**Background**

Laboratories filter, degas and dry samples under vacuum, and use a small pump to back high-vacuum pumps. They need an oil-sealed rotary vane vacuum pump that stands on a bench, runs for days and can be carried to the next room. It is a mid-priced product: cost matters, but not ahead of tightness. About 4,000 will be made a year.

**Goals**

- Pump at least 4.5 m³/h and reach 10 Pa or lower.
- Pump water vapour without filling the oil with water.
- When it is switched off or the power fails, let neither air nor oil run back into the user's vessel.
- Hold at least 0.5 litre of oil at any permitted level, which the user can see.
- Let the user change the oil with one hex key.

**Constraints**

- Size: no more than 550 mm long, 200 mm wide and 300 mm high, without hoses.
- Mass: no more than 22 kg. One person carries it by one grip, with jerks of twice its weight.
- Ports: KF25 flanges (ISO 2861) for inlet and exhaust. A mist filter of up to 1 kg stands on the exhaust.
- Supply: 220 V, 50 Hz, single phase, by an earthed appliance cord.
- Room: 10 to 40 °C. It must start cold at 10 °C and run continuously at 40 °C.
- No opening may let a 12 mm test finger reach a moving part.
- It stands on a bench without marking it, and can be bolted to a trolley with M8 screws.
- The maker is a machine shop that bores and grinds, and buys its motors. It grinds sizes to about 0.01 mm, but places the bores of separate pieces only to about 0.05 mm. Pumps are built one at a time, by hand.

## Design

### What the brief comes down to

Three demands shape the pump. 10 Pa is a ten-thousandth of the pressure outside, so leaks and the air dissolved in the oil count. The user's vessel must be shut off without mains power. And 200 mm of width leaves no room for a motor beside the pump.

Load cases:
- Carrying: 2 × 20 kg, oil included, × 9.81 = 392 N on the grip.
- Running: 400 W at 1,440 rpm is 2.7 Nm. Gas work peaks at only 5.3 m³/h × 101 kPa / e = 55 W; the rest covers friction, oil drag and cold starts.
- Starting: the bought motor gives 4.8 Nm.

### Choices that fix the layout

| Question | Chosen | Alternative, and why it loses |
|---|---|---|
| Stages | Two in series; only the second is fed with oil | One oil-fed stage: about 85 cm³ of oil a minute (estimate) × 9 % dissolved air × 101 kPa / 5.3 m³/h = 9 Pa, nearly the whole target |
| Drive | Motor in line, 1 : 1 | Belt: a 150 mm motor beside a 153 mm pump makes 303 mm; above it, 150 + 181 = 331 mm. Both exceed the limits |
| Gap between rotor and bore | Set on each pump by dial gauge | Dowelled stators: a position error of 0.05 mm is more than twice the 0.02 mm gap, so some would rub |
| Inlet shut-off | Poppet sprung shut, opened by oil pressure | Check valve held open by the gas: 10 Pa on a 20 mm seat gives 0.003 N, which opens nothing |

Motor, adapter, housing and oil case lie on one axis, 103 mm above the bench. The iron core hangs on the housing inside the oil case.

### Sweeping 5.3 m³/h

The bore is 56 mm and the rotor 45.96 mm, 5 mm off centre. With the vanes level, the room below them has a section of 653 mm². Two such rooms a turn, 47 mm long, make 61.4 cm³, or 5.3 m³/h at 1,440 rpm. The second stage has the same section and is 16 mm long, a ratio of 2.9. While inlet pressure is high, a valve leaf on the first stator lets the surplus out.

Vanes travel 10 mm and keep 14 of their 24 mm in the slot. Phenolic laminate is light and runs well on oiled iron.

Each pump's three plates are bored together. Dowels align them, and so the bearings, but pass freely through the stators. Each stator is lowered on to its rotor, raised 0.035 mm (the gap plus half the journal's 0.03 mm play) and locked by two screws.

### Oil where it seals, not where it spoils the vacuum

A cam on the shaft's end moves (20² − 17²) × π/4 × 5 mm = 0.44 cm³ a turn, 0.63 litre a minute. A 0.6 mm jet feeds the second stage. A sprung ball behind it keeps vacuum from drawing oil through the jet into a stopped pump. The first stage gets only what passes its bearings. A trough along the core keeps both exhaust leaves under oil.

### Shutting the vessel off

Oil pressure on a 16 mm piston pulls the poppet 5 mm off its seat. It must overcome 7.7 N of spring and 2.8 N of air pressure on the stem: 10.5 N / 173 mm² = 0.6 bar, plus friction. When the shaft stops, the oil escapes round the piston and the spring shuts the valve. Air that leaks back presses it tighter. A 5 mm lift over a 20 mm bore opens as much area as the bore itself.

### Wet gas and heat

A ballast valve lets air into the second stage during compression, so that vapour leaves before it condenses. A 1 mm hole limits it to about 0.6 m³/h, and a ball stops backflow.

A 110 mm fan on the coupling draws air through the adapter and blows it under the side covers, along eight fins a side. The air slots are less than 9 mm wide.

### Pieces and how they are made

| Pieces | Material | Process, and what it asks |
|---|---|---|
| Base, adapter, handle, oil case, glass frame | Aluminium A380 | Die-cast, machined (all but the glass frame), powder-coated: draft, even walls, fins along the pull |
| Housing | Aluminium A356 | Gravity die-cast for gas-tightness; seal seat and core dowels bored in one set-up |
| Side covers | Aluminium 6063-T6 | Extruded, sawn, drilled: one constant section |
| Plates, stators | Grey iron | Sand-cast, bored, ground; stators honed: stock on faces |
| Rotors | 42CrMo4 | Turned, slotted, broached, partly hardened, ground |
| Vanes, oil blade | Phenolic laminate | Milled from sheet |
| Valve leaves | Spring steel 301 | Cut from hardened strip, tumbled |
| Stops, baffle, pump cover; fan shroud | Steel DC01; galvanised steel | Laser-cut, bent where needed |
| Inlet and its plate | Stainless 304 | Turned; laser-cut; welded from below |
| Poppet, exhaust, ballast knob | Aluminium 6061-T6 | Turned; knob from a fluted extrusion |
| Ballast seat, valve guide, piston, jet | Brass | Turned from bar |
| Drain plug | Free-cutting steel | Turned, broached |
| Fan, fill cap; dust cap | PA6-GF30; LDPE | Injection-moulded |
| Oil pipe | Copper | Tube with one bend |
| Glass seal; poppet seal; glass cushion | NBR; FKM; foam | Moulded; die-cut; die-cut |
| Springs | Spring steel or stainless | Coiled, closed ends |

Motor, jaw coupling, shaft seal, O-rings, steel balls, pipe unions, relief valve, inlet screen, sight glass, mains socket, switch, feet and fasteners are bought. O-rings of oil case and inlet lie in closed grooves 1.5 mm deep, so a 2 mm cord is squeezed 25 % and metal meets metal.

### Building one pump

1. Press the shaft seal into the housing and lay its O-rings.
2. Build the first stage on the front plate, set its gap, and add the middle plate.
3. Fit spring, ball and jet to the second rotor, set that stage on the rear plate, and join the stages.
4. Add the oil pump's blade and cover, then leaves, stops, baffle and pipe. Screw the core to the housing.
5. Close the oil case, already fitted with glass, drain plug, exhaust, fill cap and relief valve.
6. Fit poppet assembly, inlet and ballast valve.
7. Fit fan, coupling, shroud, adapter and motor, then handle, covers and base.

### Check against the brief

- **4.5 m³/h:** swept volume is 5.3 m³/h; net speed to be tested.
- **10 Pa:** to be tested.
- **Water vapour:** to be tested.
- **No run-back:** missed if the power fails cold with the ballast open, otherwise to be tested. The valve should shut in about 1 s warm but 7 s cold, so the user must close the ballast before a cold stop. A power cut gives no such warning, so a solenoid valve, wired with the motor and sprung shut, must stop the ballast air. With every fit at its loosest and oil at 90 °C, the valve may nearly shut while running. Closer fits of the oil pump must prevent this; they have to be worked out, and tried with hot oil. The piston keeps its play, since a closer one would slow the shutting.
- **0.5 litre at any level:** met. The low mark stands at mid-glass, where the case holds about 0.59 litre, 0.09 more than needed. A mark 30 mm lower would leave only 0.48 (estimates).
- **Oil change with one hex key:** met; 6 mm socket in the drain plug, fill cap turned by hand. The drain is only 38 mm above the bench, so it needs a shallow dish.
- **Size:** met, 478 × 170 × 252 mm; 550 × 200 × 300 are allowed.
- **Mass:** met, 19.1 kg, and under 20 kg with oil, against a limit of 22.
- **Carrying:** met. The bar sees 392 × 95 / 4 = 9,300 Nmm on about 280 mm³, 33 MPa; A380 yields at about 160. With the grip straight above the centre of mass, prying brings each M5 handle screw to about 520 N. The iron core makes the pump hang a little nose down, which adds to this, but an M5 screw holds several thousand newtons. Even with the whole load at the core's middle, the adapter's upper two M6 screws share 392 × 130 / 163 = 313 N.
- **KF25 ports:** met on both, with 40 mm rims and 26.2 mm recesses.
- **1 kg filter:** met. At twice its weight sideways, 100 mm above the rim, the exhaust's neck sees 2.4 MPa, and 6061-T6 bears about 240 before it yields.
- **Supply:** met by the motor, for 220 V, 50 Hz, single phase, and its earthed, fused C14 socket.
- **Cold start, and continuous running at 40 °C:** to be tested.
- **12 mm finger:** met; the air slots are under 9 mm, the holes of the motor's grille 7.5 mm, and a screen closes the inlet.
- **Bench and trolley:** met; rubber feet, and 9 mm slots for M8.
- **Cost:** not costed; pieces, tools and hours have to be priced for 4,000 pumps a year.

Two more weak spots: a kinked hose or clogged filter can close the exhaust off, which would burst a sealed case or its glass. A relief valve in the case's roof therefore opens at 0.2 bar, and passes the pump's whole flow at 0.3 bar. The pane's pocket then carries 0.03 MPa × 2,635 mm² = 79 N, which bends pane and frame together and puts about 8 MPa on the glass (estimate); borosilicate breaks at about 25. The valve is still to be tested, with a mist filter and with the exhaust shut. It blows oil mist into the room, so the exhaust must still never be closed off. And if the core stays under vacuum after a stop, about 10 cm³ of oil an hour may seep in through the bearings. Restarted on that oil, the pump could stall or break a vane, so a way to let air into the core once the poppet has shut must be worked out; the model has only the ballast, opened by hand, and the solenoid valve will block that.

### Ballast, oil pump and core vent: open before release

The model that follows still lacks these three changes: the solenoid valve, whose place, bore and wiring have to be worked out, the oil pump's closer fits, and the vent for the stopped core. All three hold up its release.

design.py (build123d, millimetres) builds the pieces and their assembly, and ends with product, the parts list, where each made piece names the folder of its shop programs. Its other words: bodies: what moves as one, the first standing still; joins: how the copies of a body hold; joints: a tree, each at 0 in the pose drawn; holds_by: the pair that keeps a setting, or hand, or load; loose: taken away before the rest moves; flexible: thin and springy; stops: copies that meet at the end of a range; followers: pushed along until they touch; springs: their two ends; cables: drawn only; order: each copy with the way it comes from, and how far; show: about six seconds of the product at work; comes_out: pulls right out; limbs: a latch, tab or flap that bends as part of its piece; yearly: how many are made in a year; spec: the ratings, loads, sizes and flows of such a product. Part 1 of 3:

FILE: design.py
"""Two-stage oil-sealed rotary vane vacuum pump, 5.3 m3/h at 1440 rpm.

Pieces that lie along the shaft have their z on it, x across and y up.
"""
from functools import cache
from math import copysign, cos, radians, sin, sqrt, tan

from build123d import *


AXIS = 103                                    # shaft above the floor; the motor's face is x = 0
FACE = 112                                    # where pump core and oil case begin
CORD, CORD_GROOVE, CORD_DEPTH, CORD_LAND = 2, 2.5, 1.5, 2   # O-rings of oil case and inlet plate, in closed grooves, so metal meets metal
RING_CORD, RING_DEPTH, RING_ROOM, RING_GROOVE = 1.5, 1.2, 3.5, 2   # O-rings and their seats
NECK_L, NECK_ROOM = 3, 1                      # a plug keeps its O-ring on its neck, and seals in a bore this much over its thread
LEAD, LEAD_ANGLE = 0.8, 30                    # lead-in of bearings and seal seats
PITCH = {3: 0.5, 4: 0.7, 5: 0.8, 6: 1}
TAP_DEPTH = {4: 8, 5: 10, 6: 12.5}
CLEAR = {4: 4.5, 5: 5.5, 6: 6.6}
RELIEF = {4: 4, 5: 3}                         # under a thin piece the thread starts this deep, so that its screw stretches and stays tight
SINK_D = {5: 9.5, 6: 10.5}                    # counterbores
DOWEL_D, DOWEL_SLIP, DOWEL_TIGHT, DOWEL_DEPTH, REAM_ROOM = 6, 6.02, 5.99, 10.5, 1
WALL = 4

# Base and feet
BASE_X, BASE_L, BASE_W, BASE_H, BASE_Z, PAD_H = 57.5, 246, 170, 17.5, 5.5, 0.5
STEP_L, STEP_W, STEP_Z, BOLT_SLOT, BOLT_AT = 26, 26, 8.5, 9, (112, 72)
SCOOP_L, SCOOP_W = 12, 76
FEET = [(x, y) for x in (-86, 86) for y in (-67, 67)]
FOOT_D, FOOT_H, FOOT_FLOOR = 24, 8, 3.5
BASE_SCREW_X, BASE_SCREW_Y, BASE_BOSS_H = (64, 96), 42, 2   # bosses under the deck give the screws their grip
BASE_EARTH, LUG_T, LUG_L = (-70, 74), 0.8, 16   # earth strap from the motor
LUG_END = Pos(LUG_L, 0, 2.2) * Rot(0, 90, 0)

# The section that adapter, housing and oil case share
HALF_W, TOP, BOTTOM, CORNER_R = 76.5, 103, -78, 8
CORNERS = [(s * (HALF_W - CORNER_R), y) for s in (-1, 1) for y in (BOTTOM + CORNER_R, TOP - CORNER_R)]
SOLE = BASE_Z + BASE_H + PAD_H - AXIS         # their undersides, between the covers

# Adapter and handle
ADAPTER_L, FLANGE_T, PLATE_T, BLOCK_HALF, LEDGE, LEDGE_L = 35, 5.5, 4.5, 70.5, 76.5, 20
VENT_W, VENT_L, VENT_Y = 8.5, 48.5, 30
SPIGOT_D, MOTOR_BOLT = 110, 56.5              # the spigot is that of IEC 71 B5, the square flange the pump motor's own
MOTOR_SCREWS = [(x, y) for x in (-MOTOR_BOLT, MOTOR_BOLT) for y in (-MOTOR_BOLT, MOTOR_BOLT)]
ADAPTER_SCREWS = [(s * x, y) for x, y in ((20, 94), (BASE_SCREW_Y, -69)) for s in (-1, 1)]
ADAPTER_DOWELS = [(-64, 0), (64, 0)]
HANDLE_T, HANDLE_H, HANDLE_BAR, HANDLE_TOP, HANDLE_ROOT = 17, 63.5, 11, 53, 56.5
HANDLE_FOOT, HANDLE_FOOT_H, HANDLE_SCREW, HANDLE_SEAT, HANDLE_STOCK = 69.5, 11, 62.5, 6, 0.7

# Cooling: the fan draws air through the adapter's slots and the shroud's eye, and blows it under the side covers and along the fins
FAN_X, FAN_D, FAN_T, FAN_W, FAN_BLADES, FAN_BLADE_L, FAN_SLEEVE, FAN_BORE = 52, 110, 2.5, 13.5, 12, 25, 13, 39.8
SHROUD_T, SHROUD_EYE = 1, 80
OUTLET, OUTLET_Y, OUTLET_PITCH = (36, 8, 3), 27, 12.5   # slots in the housing's sides, too narrow for a finger

# Housing and side covers
HOUSING_X = ADAPTER_L + SHROUD_T
HOUSING_L, HOUSING_WALL = FACE - HOUSING_X, 5
HOUSING_HALF, POST_HALF, DOWEL_RIB = 65, 74.5, 69.5   # its sides, behind the covers
COVER_X, COVER_L, COVER_T, COVER_WRAP = 35.5, 92, 2.5, 60
COVER_GAP = 0.3                               # between a cover and the castings that it wraps
COVER_SCREW_X, COVER_SCREW_Y = COVER_X + COVER_L / 2, (-57.5, 65)
SEAL_D, SEAL_L, SEAL_DEPTH, SHAFT_HOLE = 32, 7, 8, 24   # radial shaft seal 20 x 32 x 7
JOINT_INSET, JOINT_R, MOUTH_TOP = CORD_LAND + CORD_GROOVE / 2, 12, 97   # the oil case's O-ring passes inside the screws

# Inlet. KF25 (ISO 2861): rim 40 x 3, centring recess 26.2 x 2.5, clamp taper 15 degrees
KF_D, KF_RIM, KF_RECESS, KF_DEPTH, KF_TAPER = 40, 3, 26.2, 2.5, 15
INLET_X, INLET_Y, INLET_H, INLET_NECK, INLET_BORE = 78, 25, 27, 30, 24
INLET_PLATE, INLET_PLATE_T = (65, 70, 4), 3
INLET_SCREWS = [(x, y) for x in (-26, 26) for y in (-28, 28)]
SEAT_D, SEAT_BORE, SEAT_L = 26, 20, 7
SCREEN_Z, SCREEN_T, CIRCLIP_D, CIRCLIP_T, CIRCLIP_GROOVE = 14, 1, 25.2, 1.2, 1.3   # circlip DIN 472 24 x 1.2
CAP_WALL, CAP_H = 1.2, 6.5
CAP_BEAD = 0.3                                # catches under the rim

# Anti-suckback valve: its spring shuts it, and oil pressure on its piston holds it open
CHAMBER, CHAMBER_AHEAD, CHAMBER_FLOOR = (40, 46, 9), 3, 80
POPPET_D, POPPET_T, POPPET_SEAL_T, POPPET_BOSS, POPPET_LIFT = 26, 3, 1.5, 8, 5
STEM_BORE, STEM_D, PIN_D, E_CLIP_D, E_CLIP_T = 6, 5.92, 5, 4, 0.7   # E-clip DIN 6799 4
GUIDE_SEAT, GUIDE_THREAD, GUIDE_L, GUIDE_HEX, GUIDE_HEAD, GUIDE_BOSS, STEM_GROOVE = 85, 18, 9, 27, 4, 26, 8.4
CYLINDER_D, PISTON_D, PISTON_T, PISTON_TOP, WELL_D, WELL_FLOOR = 16, 15.9, 5, 71, 13.5, 50.5
PIPE_X, PIPE_Z, PIPE_D, PIPE_WALL, PIPE_R, FEED_Y, RETURN_Y = 30, 8, 4, 0.75, 10, 73.5, 54
UNION_THREAD, UNION_STUD, UNION_L, UNION_SOCKET = 6, 6, 12, 9

# Gas ballast
BALLAST_X, BALLAST_Y, COLLAR_D, COLLAR_H = 79.5, -41, 28, 5
KNOB_D, KNOB_H, KNOB_EDGE, KNOB_ROOF, KNOB_FLUTES, KNOB_TURN = 29, 17.5, 1, 3, 10, -40
KNOB_THREAD, KNOB_MOUTH, KNOB_TAP, STOP_Z, AIR_Z, AIR_D = 20, 5, 11, 3.5, 11.5, 3   # thread, stop screw and air hole
BALLAST_THREAD, BALLAST_STEM, BALL_D, BALL_ROOM, BALL_SEAT_D = 10, 12, 8, 29, 4
JET_D, JET, BALLAST_KEY, BALLAST_KEY_DEPTH = 1, (7, 9), 6, 7

# Oil case
CASE_L, SKIRT_L, CASE_HALF, CASE_DRAFT, CASE_R, SHOULDER, CREASE = 125, 15, 61.5, 0.7, 25, 56, 85
SLOPE_Y, SLOPE_L, CASE_SEAT = 75, 7, 9
FINS, FIN_PITCH, FIN_Y = 8, 18, -51.5
AIR_WAY = (FIN_Y, FIN_Y + (FINS - 1) * FIN_PITCH)   # open between the lowest fin and the highest
FIN_SECTIONS = [(0, 76, 2.5), (117, 74.7, 1.5), (121, 71.5, 1.4), (123, 58, 1.3)]   # place, tip, tip radius
TRAY_Y, TRAY_HALF, TRAY_Z = 98, 50, (22, 115)
PORT_X, PORT_Z, PORT_THREAD, PORT_L, FINE = 27.5, 91, 30, 9, 1.5
LEAD_ROOM = 0.5                               # round a plug's head and the knob's thread
GLASS_AT, FRAME, FRAME_SCREW, LEVEL_MARK = (-33, 1.5), (30, 135, 5), 60, 30
GLASS, GLASS_R, WINDOW = (21, 103, 3), 4, (12, 88)
GLASS_RIM, GLASS_GAP, GLASS_LIP, CUSHION_T = 2.5, 1.85, 1, 1.5   # the seal's rim, free and at the pocket's floor
DRAIN_Y, DRAIN_THREAD, DRAIN_D, DRAIN_HEAD, DRAIN_SINK, DRAIN_L, DRAIN_KEY = -65, 14, 21, 3, 1.4, 12, 6
EXHAUST_H, EXHAUST_NECK, EXHAUST_BORE, EXHAUST_COLLAR, EXHAUST_FLATS = 23, 25, 18, 4, (22, 8)
FILL_D, FILL_H, FILL_RIBS, FILL_BORE = 36, 12.5, 36, 26
BLOW_OFF_Z, BLOW_OFF_THREAD, BLOW_OFF_L, BLOW_OFF_BORE, BLOW_OFF_H = 78, 10, 7, 6, 12   # relief valve, where the tray's floor is thick; it stays below the exhaust's clamp

# Pump core
BORE_D, OFFSET, SEAL_GAP, JOURNAL_D, SHAFT_D = 56, 5, 0.02, 20, 14
ROTOR_D = BORE_D - 2 * (OFFSET + SEAL_GAP)
FRONT_T, FIRST_L, MIDDLE_T, SECOND_L, REAR_T = 12, 47, 18, 16, 14
FIRST_AT = FACE + FRONT_T
MIDDLE_AT = FIRST_AT + FIRST_L
SECOND_AT = MIDDLE_AT + MIDDLE_T
REAR_AT = SECOND_AT + SECOND_L
CORE_END = REAR_AT + REAR_T
CORE_HALF, CORE_BOTTOM, END_TOP = 48, -45, 50
TROUGH_HALF, TROUGH_FLOOR, TROUGH_RIM = 42.5, 42, 48   # keeps both valves and the upper joints under oil; the fill port and the exhaust oil fill it
RUN, END_PLAY = 0.03, 0.06
TIE_SCREWS, TIE_SINK = [(x, y) for x in (-39, 39) for y in (-35, 9)], 7.5
CORE_DOWELS = [(-39, -13), (39, -13)]         # they align the three plates, and pass freely through the stators
FRONT_DOWEL, REAR_DOWEL, DOWEL_IN = 75, 35, 8
STATOR_SCREWS, STATOR_GRIP, STATOR_TAP = [(-27, -37), (40, 29)], 6.5, 11   # a stator is lowered on to its rotor, raised on a dial gauge by the gap and half the journal's play, and locked to its end plate
GALLERY, GALLERY_D, INTAKE_END = (18, 31), 12, (22, 8)
TRANSFER, TRANSFER_END, TRANSFER_W, TRANSFER_DEPTH = (-12, GALLERY[1]), (-12, 16), 8, 8
INTAKE_DEPTH = {FIRST_L: 20, SECOND_L: 7}
BALLAST_WAY, BALLAST_WAY_D, BALLAST_PORT, GROOVE = (BALLAST_Y, 22), 5, (-23.5, 9.5), (3, 1.5)
BALLAST_CROSS_D = 7                           # in the housing the passage is wider, so that a brush takes the burr off its corner
FACE_RINGS = [(GALLERY, 15), (BALLAST_WAY, 9)]   # between housing and core: place, bore
VALVE_FLOOR, VALVE_POCKET, VALVE_SCREW, VALVE_PORT, VALVE_PORT_D = 31, (40, 12), -33, -12, 8
LEAF_T, LEAF_L, LEAF_W, LEAF_SET = 0.3, VALVE_PORT - VALVE_SCREW, 11, 1
STOP_T, STOP_W, STOP_FLAT, STOP_L, STOP_ANGLE = 1.5, 10, 6, 20, 4
VANE_SLOT, VANE_T, VANE_H, POCKET_D, POCKET_DEPTH, VANE_SPRING_Z = 6, 5.92, 24, 3.5, 6, 13
SHAFT_END, SLOT_JOURNAL, TANG_JOURNAL, TANG_L, TANG_DEPTH, END_CHAMFER = 46, 10.8, 6, 5.8, 5, 0.5
TANG_NOTCH, ESCAPE, ESCAPE_DEPTH = 5, ((0, 7), (VALVE_PORT, 21)), 7.5   # the short vanes squeeze their oil out by the tang's notch, the gap between the rotors and a slot in the middle plate
KEY_W, KEY_L, KEY_DEPTH, HUB_D, HUB_L, JAW_GAP = 5, 20, 3, 40, 25, 16   # key DIN 6885 A 5 x 5
SEAL_JOURNAL, HUB_SCREW_L = FIRST_AT - SHAFT_END - HUB_L, 16   # the hub goes home against the journal's shoulder
OIL_WAY_D, CAM_D, CAM_THROW, CAM_L, CAM_LEAD, CAM_GAP = 3, 17, 1.45, 5, -40, 0.03
BLADE_H, BLADE_SEAT, SUCTION_X = 16, -37, -7
OIL_JET_BORE, OIL_JET_L, OIL_JET_D, OIL_BALL_D, OIL_BALL_ROOM, OIL_SPRING_DEPTH = 6.5, 3, 0.6, 5, 5.5, 13   # jet and shut-off ball in the second rotor
OIL_SEAT_DEPTH = GROOVE[1] + OIL_JET_L
OIL_BALL_DEPTH = OIL_SEAT_DEPTH + sqrt(OIL_BALL_D ** 2 - OIL_WAY_D ** 2) / 2
DELIVERY_BALL_D, RISER_D, RISER_SEAT = 4.5, 3.8, 18.5   # a ball in the rear plate keeps the valve piston's oil in while the cam passes its ports
DELIVERY_BALL_DEPTH = RISER_SEAT - sqrt(DELIVERY_BALL_D ** 2 - RISER_D ** 2) / 2
PUMP_COVER_T, PUMP_SCREWS = 2, [(x, y) for x in (-16, 16) for y in (-34, 10)]
BAFFLE_T, BAFFLE_W, BAFFLE_X, BAFFLE_H, BAFFLE_FOOT, BAFFLE_SCREWS, BAFFLE_TAP = 1, 56, -18, 14, 15, (-36, 0), 12.5
BAFFLE_SPAN = CORE_END - FACE - (FRONT_T + REAR_T) / 2
BAFFLE_L = BAFFLE_SPAN + 10

# Motor: IEC 71 shaft, 14 x 30; it turns clockwise, seen from the drive end
MOTOR_FLANGE_T, MOTOR_SHAFT_L, MOTOR_R, MOTOR_FRAME, MOTOR_FIN = 10, 30, 61, (-163, -38), 8.7
COWL_R, COWL_L, COWL_SCREW, COWL_SCREWS = 75, 76, -171, (0, 180, 270)
LOCK_WASHER_T = 0.5                           # DIN 6798 A 4.3, covered by the screw's head
BOX_Z, BOX, BOX_Y, LID_SCREWS = -123.5, (121, 178, 49), 92, [(x, z) for x in (-57, 57) for z in (-83, 83)]
NECK_Z, EARTH_PAD = -87, (64, -44.5, -57)

# In the motor's box
PANEL_Y, PANEL_T, TAB_L, CAPACITOR_D, STUD_H = 62, 2, 8, 40, 14
SOCKET, SOCKET_PINS = (27, 31, 18), [(7, 3.5), (-7, 3.5), (0, 7.5)]        # live, neutral, earth
SWITCH, SWITCH_TABS, ROCKER_SWING = (19, 13, 14), [(-3.5, 0), (3.5, 0)], 20
CAPACITOR_TABS = [(-6, 0), (6, 0)]
STUDS = [NECK_Z + k * 10 for k in range(-2, 3)]                            # centrifugal switch, auxiliary winding, main winding, common, earth
SOCKET_AT, SWITCH_AT = [Plane((x, PANEL_Y, BOX[2] / 2), x_dir=(-1, 0, 0), z_dir=(0, 1, 0)).location for x in (40, -10)]
CAPACITORS = [Plane((-5, y, 3 + CAPACITOR_D / 2), x_dir=(0, 1, 0), z_dir=(1, 0, 0)).location for y in (-37, 4)]   # run, start

# Levels on top of the housing
ROOF = AXIS + TOP
PLATE_TOP = ROOF + INLET_PLATE_T
POPPET_Z = PLATE_TOP - SEAT_L - POPPET_SEAL_T - POPPET_T
PISTON_Z = AXIS + PISTON_TOP - PISTON_T
BALL_Z = ROOF - BALLAST_STEM - sqrt(BALL_D ** 2 - BALL_SEAT_D ** 2) / 2
STEM_TOP = COLLAR_H + KNOB_H - KNOB_ROOF
BLADE_TOP = CAM_THROW - CAM_D / 2

# Springs: wire, outside, coils, free length, fitted length
BLADE_SPRING = (0.4, 4.6, 10, 22, BLADE_TOP - BLADE_H - BLADE_SEAT)
VANE_SPRING = (0.35, 3.2, 18, 25, BORE_D - 1 - 2 * (VANE_H - POCKET_DEPTH))
POPPET_SPRING = (0.9, 12.5, 6, 23, PISTON_Z - AXIS - WELL_FLOOR)
OIL_SPRING = (0.3, 4.4, 4, 8, OIL_SPRING_DEPTH - OIL_BALL_DEPTH - sqrt((OIL_BALL_D / 2) ** 2 - 1.9 ** 2))
BALL_SPRING = (0.4, 7.6, 6, 13.5, BALL_Z - sqrt((BALL_D / 2) ** 2 - 3.4 ** 2) - ROOF + BALL_ROOM)
KNOB_SPRING = (0.6, 5.6, 6, 16, STEM_TOP - JET[1])
DELIVERY_SPRING = (0.3, 4.4, 5, 11, DELIVERY_BALL_DEPTH - sqrt((DELIVERY_BALL_D / 2) ** 2 - 1.9 ** 2) - UNION_STUD)

UP, DOWN = (Align.CENTER, Align.CENTER, Align.MIN), (Align.CENTER, Align.CENTER, Align.MAX)
CUT = Mode.SUBTRACT


def facing(normal, *points):
    """Places on a face that looks along normal."""
    return Locations(*[Plane(p, z_dir=normal).location for p in points])


def at_level(z, spots, normal=1):
    return facing((0, 0, normal), *[(x, y, z) for x, y in spots])


def level(y):
    """A level plane of a piece that lies along the shaft, looking down: its x is across, its y along the shaft."""
    return Plane.XZ.offset(-y)


def drilled(d, depth):
    Cylinder(d / 2, depth, align=DOWN, mode=CUT)


def tapped(d, depth=None, pitch=None):
    depth, pitch = depth or TAP_DEPTH[d], pitch or PITCH[d]
    drilled(d, depth)
    drilled(d - pitch, depth + 2 * pitch)


def relieved(d, depth):
    """A thread behind a plain mouth."""
    tapped(d, depth)
    drilled(CLEAR[d], RELIEF[d])


def reamed(d):
    drilled(d, DOWEL_DEPTH)
    drilled(round(d - 0.2, 1), DOWEL_DEPTH + REAM_ROOM)


def lead_in(d):
    flare = LEAD * tan(radians(LEAD_ANGLE))
    Cone(d / 2 - flare, d / 2 + flare, 2 * LEAD, align=DOWN, mode=CUT)


def port(d, depth):
    """A fine thread behind the seat for the O-ring on a plug's neck."""
    drilled(d, depth)
    drilled(d + NECK_ROOM, NECK_L)
    lead_in(d + NECK_ROOM)


def cored(d, depth):
    """A cast lead for a hole of this size."""
    Cone(d / 2 - 0.3 - depth * tan(radians(2)), d / 2 - 0.3, depth, align=DOWN, mode=CUT)


def drafted(p, amount, angle, mode=Mode.ADD, r=0):
    """Extrudes the part's last sketches with draft: they narrow by a positive angle; r rounds the far end."""
    solids = []
    for face, plane in zip(p.pending_faces, p.pending_face_planes):
        root, prism = plane if amount > 0 else -plane, Solid.extrude(face, plane.z_dir * amount)
        prism = prism.draft([f for f in prism.faces() if abs(f.normal_at().dot(root.z_dir)) < 0.5], root, angle)
        solids.append(prism.fillet(r, prism.faces().sort_by(Axis(root.origin, root.z_dir))[-1].edges()) if r else prism)
    p.pending_faces, p.pending_face_planes = [], []
    add(solids, mode=mode)


def boss(x, y, w, h, r, tip, root):
    """A drafted pad, w by h at its tip, that stands along z on a wall."""
    with BuildPart() as p:
        with BuildSketch(Plane.XY.offset(tip)):
            span(x - w / 2, x + w / 2, y - h / 2, y + h / 2, r)
        drafted(p, root - tip, -1.5)
    return p.part


def mirrored(half):
    return half + [(-x, y) for x, y in half[::-1]]


def span(x0, x1, y0, y1, r=0, mode=Mode.ADD):
    with Locations(((x0 + x1) / 2, (y0 + y1) / 2)):
        RectangleRounded(x1 - x0, y1 - y0, r, mode=mode) if r else Rectangle(x1 - x0, y1 - y0, mode=mode)


def slot(a, b, width):
    SlotCenterPoint((Vector(a) + Vector(b)) / 2, b, width)


def cord_groove(line):
    """Along the outline of a face, and below it."""
    with BuildPart() as p:
        with BuildSketch():
            offset(line, CORD_GROOVE / 2, kind=Kind.INTERSECTION, mode=Mode.ADD)
            offset(line, -CORD_GROOVE / 2, kind=Kind.INTERSECTION, mode=CUT)
        extrude(amount=-CORD_DEPTH)
    return p.part


def turned(*profile):
    """A solid of revolution from (diameter, z) points."""
    with BuildPart() as p:
        with BuildSketch(Plane.XZ):
            Polygon(*[(d / 2, z) for d, z in profile], align=None)
        revolve(axis=Axis.Z)
    return p.part


def kf_rim(top, neck):
    """KF25 flange, from its neck round to the floor of its recess."""
    under = top - KF_RIM
    return [(neck, under - (KF_D - neck) / 2 * tan(radians(KF_TAPER))), (KF_D, under), (KF_D, top), (KF_RECESS, top), (KF_RECESS, top - KF_DEPTH)]


def stud(d, length, pitch=FINE):
    """A male thread under a shoulder at z = 0, from its tip up, with chamfer and relief."""
    root = d - 1.4 * pitch
    return [(root, -length), (d, 0.7 * pitch - length), (d, -2 * pitch), (root, -2 * pitch), (root, 0)]


# ---------------------------------------------------------------- castings

BASE_SCREWS = [(x - BASE_X, s * BASE_SCREW_Y) for x in BASE_SCREW_X for s in (-1, 1)]

@cache
def base_casting():
    end, side = BASE_L / 2, BASE_W / 2
    with BuildPart() as p:
        with BuildSketch() as plan:
            Rectangle(BASE_L, BASE_W)
            with Locations((-end, 0)):
                RectangleRounded(2 * SCOOP_L, SCOOP_W, 10, mode=CUT)
            with GridLocations(2 * end, 2 * BOLT_AT[1], 2, 2):
                SlotCenterToCenter(2 * (end - BOLT_AT[0]), BOLT_SLOT, mode=CUT)
            fillet([v for v in plan.vertices() if abs(v.Y) > side - 1], 4)
        drafted(p, BASE_H, 1.5)
        with BuildSketch(Plane.XY.offset(STEP_Z)):
            with GridLocations(BASE_L, BASE_W, 2, 2):
                RectangleRounded(2 * STEP_L, 2 * STEP_W, 8)
        drafted(p, BASE_H, -2, CUT)
        fillet(p.faces().sort_by(Axis.Z)[-1].edges(), 1)
        with BuildSketch() as hollow:                             # ribbed underside
            span(WALL - end, end - WALL, WALL - side, side - WALL)
            with Locations((-end, 0)):
                Rectangle(2 * (SCOOP_L + WALL), SCOOP_W + WALL, mode=CUT)
            with GridLocations(BASE_L, BASE_W, 2, 2):
                Rectangle(2 * STEP_L + 5, 2 * STEP_W + 5, mode=CUT)
            with Locations((0, -BASE_SCREW_Y + 12), (0, BASE_SCREW_Y - 12)):
                Rectangle(BASE_L, 3, mode=CUT)
            with Locations((-45, 0), (60, 0)):
                Rectangle(3, BASE_W, mode=CUT)
            for x, y in FEET:
                with Locations((x + (4 if x > 0 else -4), y)):
                    Rectangle(18, 9.5, mode=CUT)
            fillet(hollow.vertices(), 2)
        drafted(p, BASE_H - WALL, 2.5, CUT, 1)
        with BuildSketch():
            with Locations(*FEET):
                Circle(FOOT_D / 2 + 1)
        drafted(p, FOOT_H - BASE_Z, 3, CUT)
        with at_level(FOOT_H - BASE_Z, FEET, -1):
            cored(5 - PITCH[5], 11)
        with at_level(BASE_H, BASE_SCREWS):
            Cone(9, 8.5, PAD_H, align=UP)
        with at_level(BASE_H - WALL, BASE_SCREWS, -1):
            Cone(7.5, 6.5, BASE_BOSS_H, align=UP)
        fillet(p.edges(Select.LAST).filter_by(GeomType.CIRCLE).group_by(Axis.Z)[-1], 1)
    return p.part


def make_base():
    with BuildPart() as p:
        add(base_casting())
        with at_level(BASE_H + PAD_H, BASE_SCREWS):
            drilled(CLEAR[6], BASE_H)
        with at_level(FOOT_H - BASE_Z, FEET, -1):
            tapped(5)
        with at_level(BASE_H, [BASE_EARTH]):
            tapped(4)
    return p.part


@cache
def vent_core():
    """One of the adapter's air slots, on its +x side."""
    with BuildPart() as p:
        with BuildSketch(Plane.YZ.offset(BLOCK_HALF - WALL - 2)):
            with Locations((0, PLATE_T + 0.5 + VENT_W / 2)):
                RectangleRounded(VENT_L - 0.5, VENT_W - 0.5, 1.5)
        drafted(p, WALL + 4, -3)
    return p.part


VENTS = [Rot(0, 0, a) * Pos(0, y) for a in (0, 180) for y in (-VENT_Y, VENT_Y)]


def handle_pins(y, way, d, depth):
    """Core the holes of the handle's screws, from a level y along way."""
    with BuildPart() as p:
        with facing((0, way, 0), *[(s * HANDLE_SCREW, y, HANDLE_T / 2) for s in (-1, 1)]):
            Cone(d / 2 - 0.3, d / 2 - 0.7, depth, align=UP)
    return p.part


LEDGE_PINS, FOOT_PINS = (LEDGE + 1, -1, 5 - PITCH[5], 12), (0, 1, CLEAR[5], HANDLE_FOOT_H)


@cache
def adapter_casting():
    back, sole = ADAPTER_L - FLANGE_T, SOLE + 0.2
    with BuildPart() as p:
        with BuildSketch(Plane.XY.offset(ADAPTER_L)):
            span(-HALF_W - COVER_T, HALF_W + COVER_T, sole - 0.2, TOP + 0.5, CORNER_R + COVER_T)
        drafted(p, -FLANGE_T, 2)
        with BuildSketch(Plane.XY.offset(back)) as block:
            span(-BLOCK_HALF, BLOCK_HALF, BOTTOM + 4, LEDGE + 1)
            fillet(block.vertices().group_by(Axis.Y)[0], 14)
            fillet(block.vertices().group_by(Axis.Y)[-1], 2)
        with BuildSketch(Plane.XY.offset(back)):
            span(-62, 62, sole + 0.1, BOTTOM + 14, 2)
        drafted(p, -back, 1)
        with BuildSketch(Plane.XY.offset(ADAPTER_L)) as room:      # the whole inside
            span(WALL - BLOCK_HALF, BLOCK_HALF - WALL, sole + WALL + 0.5, LEDGE + 1 - WALL)
            fillet(room.vertices().group_by(Axis.Y)[0], 14)
            fillet(room.vertices().group_by(Axis.Y)[-1], 4)
        drafted(p, PLATE_T - ADAPTER_L, 1.5, CUT, 1.5)
        add([boss(x, y, 11.5, 11.5, 5.5, 17, 1) for x, y in MOTOR_SCREWS]
            + [boss(s * (HANDLE_SCREW + 0.5), LEDGE - 7, 10, 12, 3, 13.5, 1) for s in (-1, 1)]
            + [boss(x, y + 0.25, 16.5, 16, 7, ADAPTER_L, 1) for x, y in ADAPTER_SCREWS[2:]]
            + [boss(x - copysign(0.3, x), y, 10.6, 10.6, 4, ADAPTER_L, 1) for x, y in ADAPTER_DOWELS])
        with at_level(0, ADAPTER_SCREWS[2:]):
            Cone(6.5, 5.5, back, align=UP, mode=CUT)
        with at_level(0, MOTOR_SCREWS, -1):
            cored(6 - PITCH[6], 14)
        with at_level(0, ADAPTER_DOWELS, -1):
            cored(DOWEL_D, 19)
        with at_level(ADAPTER_L, ADAPTER_DOWELS):
            cored(DOWEL_D - 0.2, DOWEL_DEPTH + REAM_ROOM)
        add(handle_pins(*LEDGE_PINS), mode=CUT)
        Cone(SPIGOT_D / 2 - 0.4, SPIGOT_D / 2 - 0.6, PLATE_T, align=UP, mode=CUT)
        with Locations(*VENTS):
            add(vent_core(), mode=CUT)
    return p.part


def make_adapter():
    with BuildPart() as p:
        add(adapter_casting())
        Cylinder(SPIGOT_D / 2, PLATE_T, align=UP, mode=CUT)
        with Locations((0, LEDGE + 1, 0)):
            Box(2 * HALF_W, 2, LEDGE_L, align=UP, mode=CUT)
        with facing((0, 1, 0), *[(s * HANDLE_SCREW, LEDGE, HANDLE_T / 2) for s in (-1, 1)]):
            tapped(5)
        with at_level(0, MOTOR_SCREWS, -1):
            tapped(6)
        with at_level(ADAPTER_L, ADAPTER_SCREWS):
            drilled(CLEAR[6], FLANGE_T)
        with at_level(ADAPTER_L, ADAPTER_DOWELS):
            reamed(DOWEL_SLIP)
    return p.part


def handle_line(inset, foot):
    """The handle's outline, so far inside its outer face."""
    return [(HANDLE_ROOT - inset, foot), (HANDLE_TOP - inset, HANDLE_H - inset)]


@cache
def handle_casting():
    with BuildPart() as p:
        with BuildSketch() as loop:
            Polygon(*mirrored([(HANDLE_FOOT, 0), (HANDLE_FOOT, HANDLE_FOOT_H), *handle_line(0, HANDLE_FOOT_H)]), align=None)
            Polygon(*mirrored(handle_line(HANDLE_BAR, 0)), align=None, mode=CUT)
            fillet(loop.vertices().group_by(Axis.Y)[-1], 4)
            fillet([v for v in loop.vertices() if 1 < v.Y < HANDLE_H - 6], 1.5)
        drafted(p, HANDLE_T, 1.2)
        fillet([e for e in p.faces().sort_by(Axis.Z)[-1].edges() if e.center().Y > 1], 1)
        with BuildSketch() as groove:                              # cored from the motor's side
            Polygon(*mirrored(handle_line(3, 5)), align=None)
            Polygon(*mirrored(handle_line(HANDLE_BAR - 3, 5)), align=None, mode=CUT)
            fillet(groove.vertices(), 1.5)
        drafted(p, HANDLE_T - WALL, 2.5, CUT, 0.8)
        add(handle_pins(*FOOT_PINS), mode=CUT)
    return p.part


def make_handle():
    with BuildPart() as p:
        add(handle_casting())
        with Locations((0, HANDLE_STOCK, 0)):
            Box(3 * HANDLE_FOOT, 2, 3 * HANDLE_T, align=(Align.CENTER, Align.MAX, Align.CENTER), mode=CUT)
        with facing((0, 1, 0), *[(s * HANDLE_SCREW, HANDLE_FOOT_H, HANDLE_T / 2) for s in (-1, 1)]):
            drilled(CLEAR[5], HANDLE_FOOT_H)
            drilled(SINK_D[5], HANDLE_FOOT_H - HANDLE_SEAT)
    return p.part


INLET_Z, BALLAST_Z = INLET_X - HOUSING_X, BALLAST_X - HOUSING_X
INLET_TAPS = [(INLET_Y + y, TOP, INLET_Z + x) for x, y in INLET_SCREWS]
BASE_TAPS = [(y, SOLE, x + BASE_X - HOUSING_X) for x, y in BASE_SCREWS]
COVER_TAPS = {s: [(s * (HALF_W + COVER_GAP), y, COVER_SCREW_X - HOUSING_X) for y in COVER_SCREW_Y] for s in (-1, 1)}
BALLAST_DOWN_D, BALLAST_DEPTH, BALLAST_RING_SEAT = 6.5, TOP - BALLAST_WAY[1], (BALLAST_THREAD + RING_ROOM, RING_DEPTH)
BALLAST_CROSS_L = HOUSING_L - BALLAST_Z + BALLAST_CROSS_D / 2
GALLERY_DEPTH, BASE_TAP_DEPTH, INLET_TAP, COVER_TAP, UNION_TAP, OIL_WAY_DEPTH = 17, 11.5, 14, 18.5, 8, 33
CHAMBER_Z, BOSS_TIP = INLET_Z + CHAMBER_AHEAD, HOUSING_L - HOUSING_WALL - 13
INLET_JOINT = Plane((INLET_Y, TOP, CHAMBER_Z), x_dir=(1, 0, 0), z_dir=(0, 1, 0)).location
GUIDE_AT, GUIDE_STOCK, GUIDE_TAP, GUIDE_CORE = (INLET_Y, GUIDE_SEAT, INLET_Z), 1, GUIDE_L + 1.5 * FINE, GUIDE_L + 3 * FINE
CYLINDER_DEPTH = GUIDE_SEAT - PISTON_TOP + PISTON_T + POPPET_LIFT
OIL_WAYS = [(PIPE_X, FEED_Y), (PIPE_X, RETURN_Y)]   # above the piston, and from under it back to the oil case


@cache
def joint_section():
    """Where housing and oil case meet: four corner posts, and an air way under each cover."""
    low, high = AIR_WAY
    with BuildSketch() as s:
        span(-HALF_W, HALF_W, BOTTOM, TOP, CORNER_R)
        Polygon(*mirrored([(HOUSING_HALF - 3, SOLE), (HOUSING_HALF, BOTTOM)]), align=None)
        for k in (-1, 1):
            Polygon(*[(k * x, y) for x, y in ((HALF_W + 1, low - 0.5), (HALF_W + 1, high + 0.5), (HOUSING_HALF, high - 0.5), (HOUSING_HALF, low + 0.5))][::k], align=None, mode=CUT)
        fillet([v for v in s.vertices() if low < v.Y < high], 2)
    return s.sketch


@cache
def case_joint():
    with BuildSketch() as s:
        span(JOINT_INSET - HOUSING_HALF, HOUSING_HALF - JOINT_INSET, SOLE + JOINT_INSET, TOP - JOINT_INSET, JOINT_R)
    return s.face()


@cache
def inlet_joint():
    with BuildSketch() as s:
        RectangleRounded(*CHAMBER)
        offset(amount=JOINT_INSET)
    return s.face()


@cache
def inlet_core():
    """The room of the anti-suckback valve, its cylinder, and the duct down to the pump"""
    with BuildPart() as p:
        with BuildSketch(level(TOP + 1)):
            with Locations((INLET_Y, CHAMBER_Z)):
                RectangleRounded(*CHAMBER)
        drafted(p, TOP + 1 - CHAMBER_FLOOR, 2)
        with BuildSketch(level(CHAMBER_FLOOR)):
            span(GALLERY[0] - 9, GALLERY[0] + 5, INLET_Z + GUIDE_BOSS / 2, CHAMBER_Z + CHAMBER[1] / 2 - 1.5, 4)
        drafted(p, CHAMBER_FLOOR - GALLERY[1] + 7, 1.2)
        with facing((0, 1, 0), (INLET_Y, GUIDE_SEAT + GUIDE_STOCK, INLET_Z)):
            Cone(GUIDE_BOSS / 2 + 0.4, GUIDE_BOSS / 2, GUIDE_SEAT + GUIDE_STOCK - CHAMBER_FLOOR, align=DOWN, mode=CUT)
            Cone(WELL_D / 2 - 2, WELL_D / 2 - 0.75, GUIDE_SEAT - WELL_FLOOR - 1, align=DOWN)
    return p.part


@cache
def outlet_core():
    """The six air outlets in the housing's +x side; a key reaches the hub's screw through the middle ones"""
    with BuildPart() as p:
        with BuildSketch(Plane.YZ.offset(HOUSING_HALF - 2 * WALL)):
            with Locations((0, SHAFT_END + HUB_L / 2 - HOUSING_X)):
                with GridLocations(2 * OUTLET_Y, OUTLET_PITCH, 2, 3):
                    RectangleRounded(*OUTLET)
        drafted(p, 2 * WALL + 1, -3)
    return p.part


@cache
def housing_casting():
    wall, skin = HOUSING_L - HOUSING_WALL, WALL - 0.5
    inside = HOUSING_HALF - skin
    with BuildPart() as p:
        with BuildSketch():
            add(joint_section())
            span(-POST_HALF, POST_HALF, SOLE, TOP, mode=Mode.INTERSECT)
            Polygon(*mirrored([(HOUSING_HALF, -DOWEL_D), (DOWEL_RIB, 1 - DOWEL_D), (DOWEL_RIB, DOWEL_D - 1), (HOUSING_HALF, DOWEL_D)]), align=None)
        extrude(amount=HOUSING_L)
        for s, spots in COVER_TAPS.items():
            with facing((s, 0, 0), *spots):
                Cone(6.2, 5.5, HALF_W - HOUSING_HALF + 1, align=DOWN)
        with BuildSketch() as room:                                # the whole inside
            span(skin - POST_HALF, POST_HALF - skin, BOTTOM + skin, TOP - skin)
            for x0, x1 in ((-HALF_W, -inside), (inside, HALF_W)):
                span(x0, x1, AIR_WAY[0] - skin, AIR_WAY[1] + skin, mode=CUT)
            for x, y in ADAPTER_SCREWS:
                with Locations((x, y + (5 if y > 0 else -5))):
                    SlotCenterToCenter(10, 10, rotation=90, mode=CUT)
            for x, y in ADAPTER_DOWELS:
                with Locations((x + copysign(7, x), y)):
                    SlotCenterToCenter(14, 10, mode=CUT)
            fillet([v for v in room.vertices() if abs(v.X) > inside - 0.1 or not BOTTOM + WALL < v.Y < TOP - WALL], 3.5)
        drafted(p, wall, 1.2, CUT, 1.5)
        root, low = wall + 0.5, BOSS_TIP
        add([boss(x, y, 12, 12, 5, low, root) for x, y in TIE_SCREWS + CORE_DOWELS]
            + [boss(x - copysign(1, x), y, 11, 12, 4, low, root) for x, y in CORNERS]
            + [boss(s * (inside + 5), COVER_SCREW_Y[0] - 4.5, 11, 17, 2, COVER_SCREW_X - HOUSING_X - 6, root) for s in (-1, 1)]
            + [boss(INLET_Y + y - copysign(3, y), TOP - 6.5, 15, 8, 2, INLET_Z + x - 6, root) for x, y in INLET_SCREWS[:2]]
            + [boss(INLET_Y, (TOP + CHAMBER_FLOOR) / 2 - 3, CHAMBER[0] + 5, TOP - CHAMBER_FLOOR + 2, 4, CHAMBER_Z - CHAMBER[1] / 2 - WALL, root),
               boss(BALLAST_Y, TOP - 2.5 - BALL_ROOM / 2, 15, BALL_ROOM + 1, 1.5, BALLAST_Z - 8, root),
               boss(BALLAST_Y, 49, 11, 70, 4, BALLAST_Z - 6, root)])
        add(boss(INLET_Y, (CHAMBER_FLOOR + WELL_FLOOR) / 2 - 3, GUIDE_BOSS - 1, CHAMBER_FLOOR - WELL_FLOOR + 2, 4, INLET_Z - GUIDE_BOSS / 2, root))
        add(boss(GALLERY[0] - 1.5, 50, 21, 60, 4, INLET_Z + 9.5, root))
        with Locations((0, 0, root)):
            Cone(SEAL_D / 2 + 4.5, SEAL_D / 2 + 5, 7, align=DOWN)
        with Locations((0, 0, HOUSING_L)):
            Cone(SEAL_D / 2 - 1.5, SEAL_D / 2 - 1.1, SEAL_L - 0.6, align=DOWN, mode=CUT)
        add([inlet_core(), outlet_core(), Rot(0, 0, 180) * outlet_core()], mode=CUT)
    return p.part


def make_housing():
    with BuildPart() as p:
        add(housing_casting())
        with at_level(HOUSING_L, [(0, 0)]):
            drilled(SEAL_D, SEAL_DEPTH)
            lead_in(SEAL_D)
            drilled(SHAFT_HOLE, 15)
        with at_level(HOUSING_L, TIE_SCREWS + CORNERS):
            tapped(6)
        with at_level(HOUSING_L, CORE_DOWELS):
            reamed(DOWEL_SLIP)
        with at_level(HOUSING_L, [GALLERY]):
            drilled(GALLERY_D, GALLERY_DEPTH)
        with at_level(HOUSING_L, [BALLAST_WAY]):
            drilled(BALLAST_CROSS_D, BALLAST_CROSS_L)
        with at_level(HOUSING_L, OIL_WAYS):
            drilled(OIL_WAY_D, OIL_WAY_DEPTH)
        with at_level(HOUSING_L, OIL_WAYS[:1]):
            tapped(UNION_THREAD, UNION_TAP)
        with BuildSketch(Plane.XY.offset(HOUSING_L)):
            for spot, bore in FACE_RINGS:
                with Locations(spot):
                    Circle(bore / 2 + RING_GROOVE)
                    Circle(bore / 2, mode=CUT)
        extrude(amount=-RING_DEPTH, mode=CUT)
        add([Pos(0, 0, HOUSING_L) * cord_groove(case_joint()), INLET_JOINT * cord_groove(inlet_joint())], mode=CUT)
        with at_level(0, ADAPTER_SCREWS, -1):
            tapped(6)
        with at_level(0, ADAPTER_DOWELS, -1):
            reamed(DOWEL_TIGHT)
        with facing((0, 1, 0), *INLET_TAPS):
            relieved(5, INLET_TAP)
        with facing((0, 1, 0), GUIDE_AT):
            Cylinder(GUIDE_BOSS / 2 + 2, GUIDE_STOCK, align=UP, mode=CUT)
            port(GUIDE_THREAD, GUIDE_TAP)
            drilled(GUIDE_THREAD - FINE, GUIDE_CORE)
            drilled(CYLINDER_D, CYLINDER_DEPTH)
            drilled(WELL_D, GUIDE_SEAT - WELL_FLOOR)
        with facing((0, 1, 0), (BALLAST_Y, TOP, BALLAST_Z)):
            drilled(*BALLAST_RING_SEAT)
            drilled(BALLAST_THREAD, BALLAST_STEM + 2)
            drilled(BALLAST_THREAD - 1, BALL_ROOM)
            drilled(BALLAST_DOWN_D, BALLAST_DEPTH)
        with facing((0, -1, 0), *BASE_TAPS):
            tapped(6, BASE_TAP_DEPTH)
        for s, spots in COVER_TAPS.items():
            with facing((s, 0, 0), *spots):
                relieved(5, COVER_TAP)
    return p.part


def make_side_cover():
    """Lies on the +x side of the shared section."""
    with BuildPart() as p:
        with BuildSketch():
            span(-HALF_W - COVER_T, HALF_W + COVER_T, BOTTOM - COVER_T, TOP + COVER_T, CORNER_R + COVER_T)
            span(-HALF_W - COVER_GAP, HALF_W + COVER_GAP, BOTTOM - COVER_GAP, TOP + COVER_GAP, CORNER_R + COVER_GAP, CUT)
            low, high = CORNERS[2:]
            reach = Vector(2 * CORNER_R, 0)
            Polygon(low, Vector(low) + reach.rotate(Axis.Z, -COVER_WRAP), Vector(low) + reach, Vector(high) + reach,
                    Vector(high) + reach.rotate(Axis.Z, COVER_WRAP), high, align=None, mode=Mode.INTERSECT)
        extrude(amount=COVER_L)
        with facing((1, 0, 0), *[(HALF_W + COVER_T, y, COVER_L / 2) for y in COVER_SCREW_Y]):
            drilled(CLEAR[5], COVER_T)
    return p.part


def case_section(wall, bottom, top):
    """The oil case's body at its mouth, so far inside its outer face."""
    lean = (CASE_HALF - SHOULDER) / (TOP - CREASE)
    with BuildSketch() as s:
        Polygon(*mirrored([(CASE_HALF - wall, bottom), (CASE_HALF - wall, CREASE), (CASE_HALF - wall - lean * (top - CREASE), top)]), align=None)
        fillet(s.vertices().group_by(Axis.Y)[-1], 5)
        fillet([v for v in s.vertices() if abs(v.Y - CREASE) < 0.01], 8)
        fillet(s.vertices().group_by(Axis.Y)[0], CASE_R - 2 * wall)
    return s.sketch


def case_slope(end):
    """What the sloping top of the end face takes away."""
    with BuildPart() as p:
        with BuildSketch(Plane.YZ):
            Polygon((SLOPE_Y, end), (2 * TOP - SLOPE_Y, end - 2 * SLOPE_L), (2 * TOP - SLOPE_Y, end), align=None)
        extrude(amount=HALF_W, both=True)
    return p.part

@cache
def tray_core():
    """The sunk tray on top of the oil case, with its two ports."""
    with BuildPart() as p:
        with BuildSketch(level(TRAY_Y)):
            span(-TRAY_HALF, TRAY_HALF, TRAY_Z[0], TRAY_Z[1] - 0.5, 3)
        drafted(p, TRAY_Y - TOP - 1, -5)
        with BuildSketch(Plane.YZ):
            Polygon((TRAY_Y, TRAY_Z[0] - 2), (TOP + 0.5, TRAY_Z[0] - 2), (TRAY_Y, TRAY_Z[0] + 20), align=None)
        extrude(amount=HALF_W, both=True, mode=CUT)
        with facing((0, 1, 0), (-PORT_X, TRAY_Y, PORT_Z), (PORT_X, TRAY_Y, PORT_Z)):
            Cone(13.3, 13.9, 10, align=DOWN)
    return p.part


def round_pane(margin):
    """Width, height and corner radius so far outside the sight glass."""
    return GLASS[0] + 2 * margin, GLASS[1] + 2 * margin, GLASS_R + margin


GLASS_FLOOR = CASE_L - FRAME[2] - GLASS[2] - 2 * GLASS_LIP
FRAME_TAP_DEPTH, DRAIN_BOSS, DRAIN_SEAT = 8.5, 16, CASE_L - DRAIN_SINK
FRAME_SCREWS = [(GLASS_AT[0], GLASS_AT[1] + s * FRAME_SCREW) for s in (-1, 1)]


@cache
def case_casting():
    with BuildPart() as fin:
        for z, tip, r in FIN_SECTIONS:
            root = min(CASE_HALF - z * tan(radians(CASE_DRAFT)), tip - 6) - 0.5
            with BuildSketch(Plane.XY.offset(z)):
                with BuildLine() as half:
                    flank = Line((tip - r, r), (root + 3, r + 0.6))
                    RadiusArc(flank @ 1, (root, r + 3.4), 3.1)
                    mirror(half.line, Plane.XZ)
                    Line((root, r + 3.4), (root, -r - 3.4))
                    ThreePointArc((tip - r, -r), (tip, 0), (tip - r, r))
                make_face()
        loft(ruled=True)
    with BuildPart() as room:
        for top, length in ((TRAY_Y - 6.5, CASE_L - WALL), (TRAY_Y - 3, PORT_Z - 20)):
            add(case_section(3, BOTTOM + WALL, top))
            drafted(room, length, 1)
        add(case_slope(CASE_L - WALL), mode=CUT)
        with BuildSketch():
            span(3 - CASE_HALF, CASE_HALF - 3, BOTTOM + WALL, MOUTH_TOP, JOINT_R - 3)
        drafted(room, SKIRT_L - WALL, 3)
        with BuildSketch(Plane.XY.offset(GLASS_FLOOR - 3)):
            with Locations(GLASS_AT):
                RectangleRounded(FRAME[0] + 5, FRAME[1] + 5, 7)
        drafted(room, 10, -3, CUT)
        with at_level(GLASS_FLOOR - 9, FRAME_SCREWS):
            Cone(5, 5.4, 7, align=UP, mode=CUT)
        with at_level(CASE_L - DRAIN_BOSS, [(0, DRAIN_Y)]):
            Cone(10.5, 11.1, DRAIN_BOSS - 2, align=UP, mode=CUT)
    with BuildPart() as p:
        add(case_section(0, BOTTOM, TOP))
        drafted(p, CASE_L, CASE_DRAFT)
        add(case_slope(CASE_L), mode=CUT)
        fillet([e for e in p.edges() if abs(e.center().Y - SLOPE_Y) < 0.1 and abs(e.center().X) < 1 and e.center().Z > 1], 30)
        fillet([e for e in p.edges() if e.center().Z > CASE_L - SLOPE_L - 1 and (abs(e.center().X) > 1 or abs(e.center().Y - SLOPE_Y) > 10)], 3)
        add(joint_section())
        drafted(p, SKIRT_L, CASE_DRAFT)
        with Locations(*[Pos(0, FIN_Y + k * FIN_PITCH) * Rot(0, 0, a) for k in range(FINS) for a in (0, 180)]):
            add(fin.part)
        add(room.part, mode=CUT)
        add(tray_core(), mode=CUT)
        for z, size, rise in ((CASE_L - FRAME[2], (FRAME[0] + 0.4, FRAME[1] + 0.4, 5), FRAME[2]), (GLASS_FLOOR, round_pane(GLASS_GAP), 6),
                              (GLASS_FLOOR - 3, (WINDOW[0] + 0.4, WINDOW[1] + 0.4, 5.9), 3)):
            with BuildSketch(Plane.XY.offset(z)):
                with Locations(GLASS_AT):
                    RectangleRounded(*size)
            drafted(p, rise, -3, CUT)
        with at_level(SKIRT_L, CORNERS):
            Cone(SINK_D[6] / 2, SINK_D[6] / 2 + 0.3, SKIRT_L - CASE_SEAT, align=DOWN, mode=CUT)
            cored(CLEAR[6], SKIRT_L)
        with BuildSketch():                                        # the posts are cored out
            for (x, y), edge in zip(CORNERS, 2 * AIR_WAY):
                slot((x + copysign(1, x), y - copysign(11, y)), (x + copysign(1, x), edge + copysign(5.5, y)), 8)
        drafted(p, SKIRT_L - WALL, 3, CUT)
        with at_level(0, [(s * (HOUSING_HALF - 3), y) for s in (-1, 1) for y in (BOTTOM + WALL, TOP - WALL)], -1):
            Cone(1.6, 2, SKIRT_L / 2, align=DOWN, mode=CUT)
        with at_level(CASE_L - FRAME[2], FRAME_SCREWS):
            cored(5 - PITCH[5], FRAME_TAP_DEPTH + 1.5)
        with at_level(CASE_L, [(0, DRAIN_Y)]):
            cored(DRAIN_THREAD - FINE, DRAIN_BOSS - 2)
    return p.part


def make_oil_case():
    with BuildPart() as p:
        add(case_casting())
        with at_level(SKIRT_L, CORNERS):
            drilled(CLEAR[6], SKIRT_L)
        with facing((0, 1, 0), (-PORT_X, TRAY_Y, PORT_Z), (PORT_X, TRAY_Y, PORT_Z)):
            port(PORT_THREAD, 10 + 2 * FINE)
        with facing((0, 1, 0), (0, TRAY_Y, BLOW_OFF_Z)):
            drilled(BLOW_OFF_THREAD, 10)
        with at_level(CASE_L, [(0, DRAIN_Y)]):
            drilled(DRAIN_D + LEAD_ROOM, DRAIN_SINK)
        with at_level(DRAIN_SEAT, [(0, DRAIN_Y)]):
            port(DRAIN_THREAD, DRAIN_BOSS + 2 * FINE)
        with at_level(CASE_L - FRAME[2], FRAME_SCREWS):
            tapped(5, FRAME_TAP_DEPTH)
    return p.part


def make_glass_frame():
    w, h, t = FRAME
    with BuildPart() as p:
        with BuildSketch():
            RectangleRounded(w, h, 5)
        drafted(p, t, 3)
        with BuildSketch():
            SlotOverall(WINDOW[1] - 1, WINDOW[0] - 1, rotation=90)
        drafted(p, t, -30, CUT)
        with Locations((0, 0, t), (0, LEVEL_MARK, t)):             # least and most oil
            Box(w, 1.5, 1, mode=CUT)
        with Locations((0, -FRAME_SCREW, t), (0, FRAME_SCREW, t)):
            CounterSinkHole(CLEAR[5] / 2, 5.7, counter_sink_angle=90)
    return p.part


# ---------------------------------------------------------------- cooling

FAN_SCREW, FAN_HOLE = (0, HUB_D / 2 + 4, SHAFT_END + HUB_L / 2 - FAN_X), (5.1, 6)


@cache
def fan_moulding():
    with BuildPart() as p:
        Cylinder(FAN_D / 2, FAN_T, align=UP)
        Cone(HUB_D / 2 + 3.2, HUB_D / 2 + 2.8, FAN_SLEEVE, align=UP)
        fillet([e for e in p.edges().filter_by(GeomType.CIRCLE) if e.radius < HUB_D and 0 < e.center().Z < FAN_SLEEVE], 1)
        with BuildSketch():
            with PolarLocations((FAN_D - FAN_BLADE_L) / 2 - 0.5, FAN_BLADES):
                SlotOverall(FAN_BLADE_L, 2)
        drafted(p, -FAN_W, 1)
        Cone(HUB_D / 2 - 0.7, HUB_D / 2 - 0.4, FAN_SLEEVE, align=UP, mode=CUT)
    return p.part


def make_fan():
    """Pressed on the pump's coupling hub, whose set screw also pins it."""
    with BuildPart() as p:
        add(fan_moulding())
        Hole(FAN_BORE / 2)
        with facing((0, 1, 0), FAN_SCREW):
            drilled(*FAN_HOLE)
    return p.part


def make_fan_shroud():
    """Clamped between adapter and housing, it parts the fan's intake from its outlet."""
    with BuildPart() as p:
        with BuildSketch():
            span(-HALF_W, HALF_W, BOTTOM, TOP, CORNER_R)
            Circle(SHROUD_EYE / 2, mode=CUT)
            with Locations(*ADAPTER_SCREWS, *ADAPTER_DOWELS):
                Circle(CLEAR[6] / 2, mode=CUT)
        extrude(amount=SHROUD_T)
    return p.part


# ---------------------------------------------------------------- pump core

def core_casting(length, end=False):
    """The end plates stand higher, and close the trough that runs along the other three pieces."""
    with BuildPart() as p:
        with BuildSketch() as s:
            span(-CORE_HALF, CORE_HALF, CORE_BOTTOM, END_TOP + 2 if end else TROUGH_RIM)
            fillet(s.vertices().group_by(Axis.Y)[0], 9)
            fillet(s.vertices().group_by(Axis.Y)[-1], 2)
            if not end:
                span(-TROUGH_HALF, TROUGH_HALF, TROUGH_FLOOR, 2 * TROUGH_RIM, 3, CUT)
        drafted(p, length, 1)
    return p.part


def core_piece(length, bore, dowel, centre=0, end=False):
    with BuildPart() as p:
        add(core_casting(length, end))
        for spots, d in ((TIE_SCREWS, CLEAR[6]), (CORE_DOWELS, dowel), ([(0, centre)], bore)):
            with at_level(length, spots):
                drilled(d, length)
    return p.part


def end_plate(length, way):
    """Its outer face looks along way."""
    outer = length * (way > 0)
    with BuildPart() as p:
        add(core_piece(length, JOURNAL_D, DOWEL_TIGHT, end=True))
        split(bisect_by=level(END_TOP))
        with facing((0, 1, 0), *[(x, END_TOP, length / 2) for x in BAFFLE_SCREWS]):
            relieved(4, BAFFLE_TAP)
        with at_level(outer, STATOR_SCREWS, way):
            drilled(CLEAR[5], length)
            drilled(SINK_D[5], length - STATOR_GRIP)
        with at_level(length - outer, [(0, 0)], -way):
            lead_in(JOURNAL_D)
    return p.part


def make_front_plate():
    with BuildPart() as p:
        add(end_plate(FRONT_T, -1))
        for spot, d in ((GALLERY, GALLERY_D), (BALLAST_WAY, BALLAST_WAY_D)):
            with at_level(FRONT_T, [spot]):
                drilled(d, FRONT_T)
        with BuildSketch():                                        # oil for the bearing and the shaft seal
            slot((0, 0), (0, CORE_BOTTOM - 3), GROOVE[0])
        extrude(amount=GROOVE[1], mode=CUT)
    return p.part


VALVE_POCKET_X, VALVE_POCKET_R, VALVE_PORT_DEPTH = (VALVE_SCREW + VALVE_PORT) / 2, 5.5, 15


def stator(length, way):
    """Its end plate lies along way."""
    with BuildPart() as p:
        add(core_piece(length, BORE_D, CLEAR[6], -OFFSET))
        with at_level(length * (way > 0), STATOR_SCREWS, way):
            tapped(5, STATOR_TAP)
        with BuildSketch():
            slot(GALLERY, INTAKE_END, GALLERY_D)
        extrude(amount=INTAKE_DEPTH[length], mode=CUT)
        with BuildSketch(level(VALVE_FLOOR)):                      # keeps the leaf in line
            with Locations((VALVE_POCKET_X, length / 2)):
                RectangleRounded(*VALVE_POCKET, VALVE_POCKET_R)
        extrude(amount=VALVE_FLOOR - TROUGH_RIM, mode=CUT)
        with facing((0, 1, 0), (VALVE_PORT, VALVE_FLOOR, length / 2)):
            drilled(VALVE_PORT_D, VALVE_PORT_DEPTH)
        with facing((0, 1, 0), (VALVE_SCREW, VALVE_FLOOR, length / 2)):
            tapped(4)
    return p.part
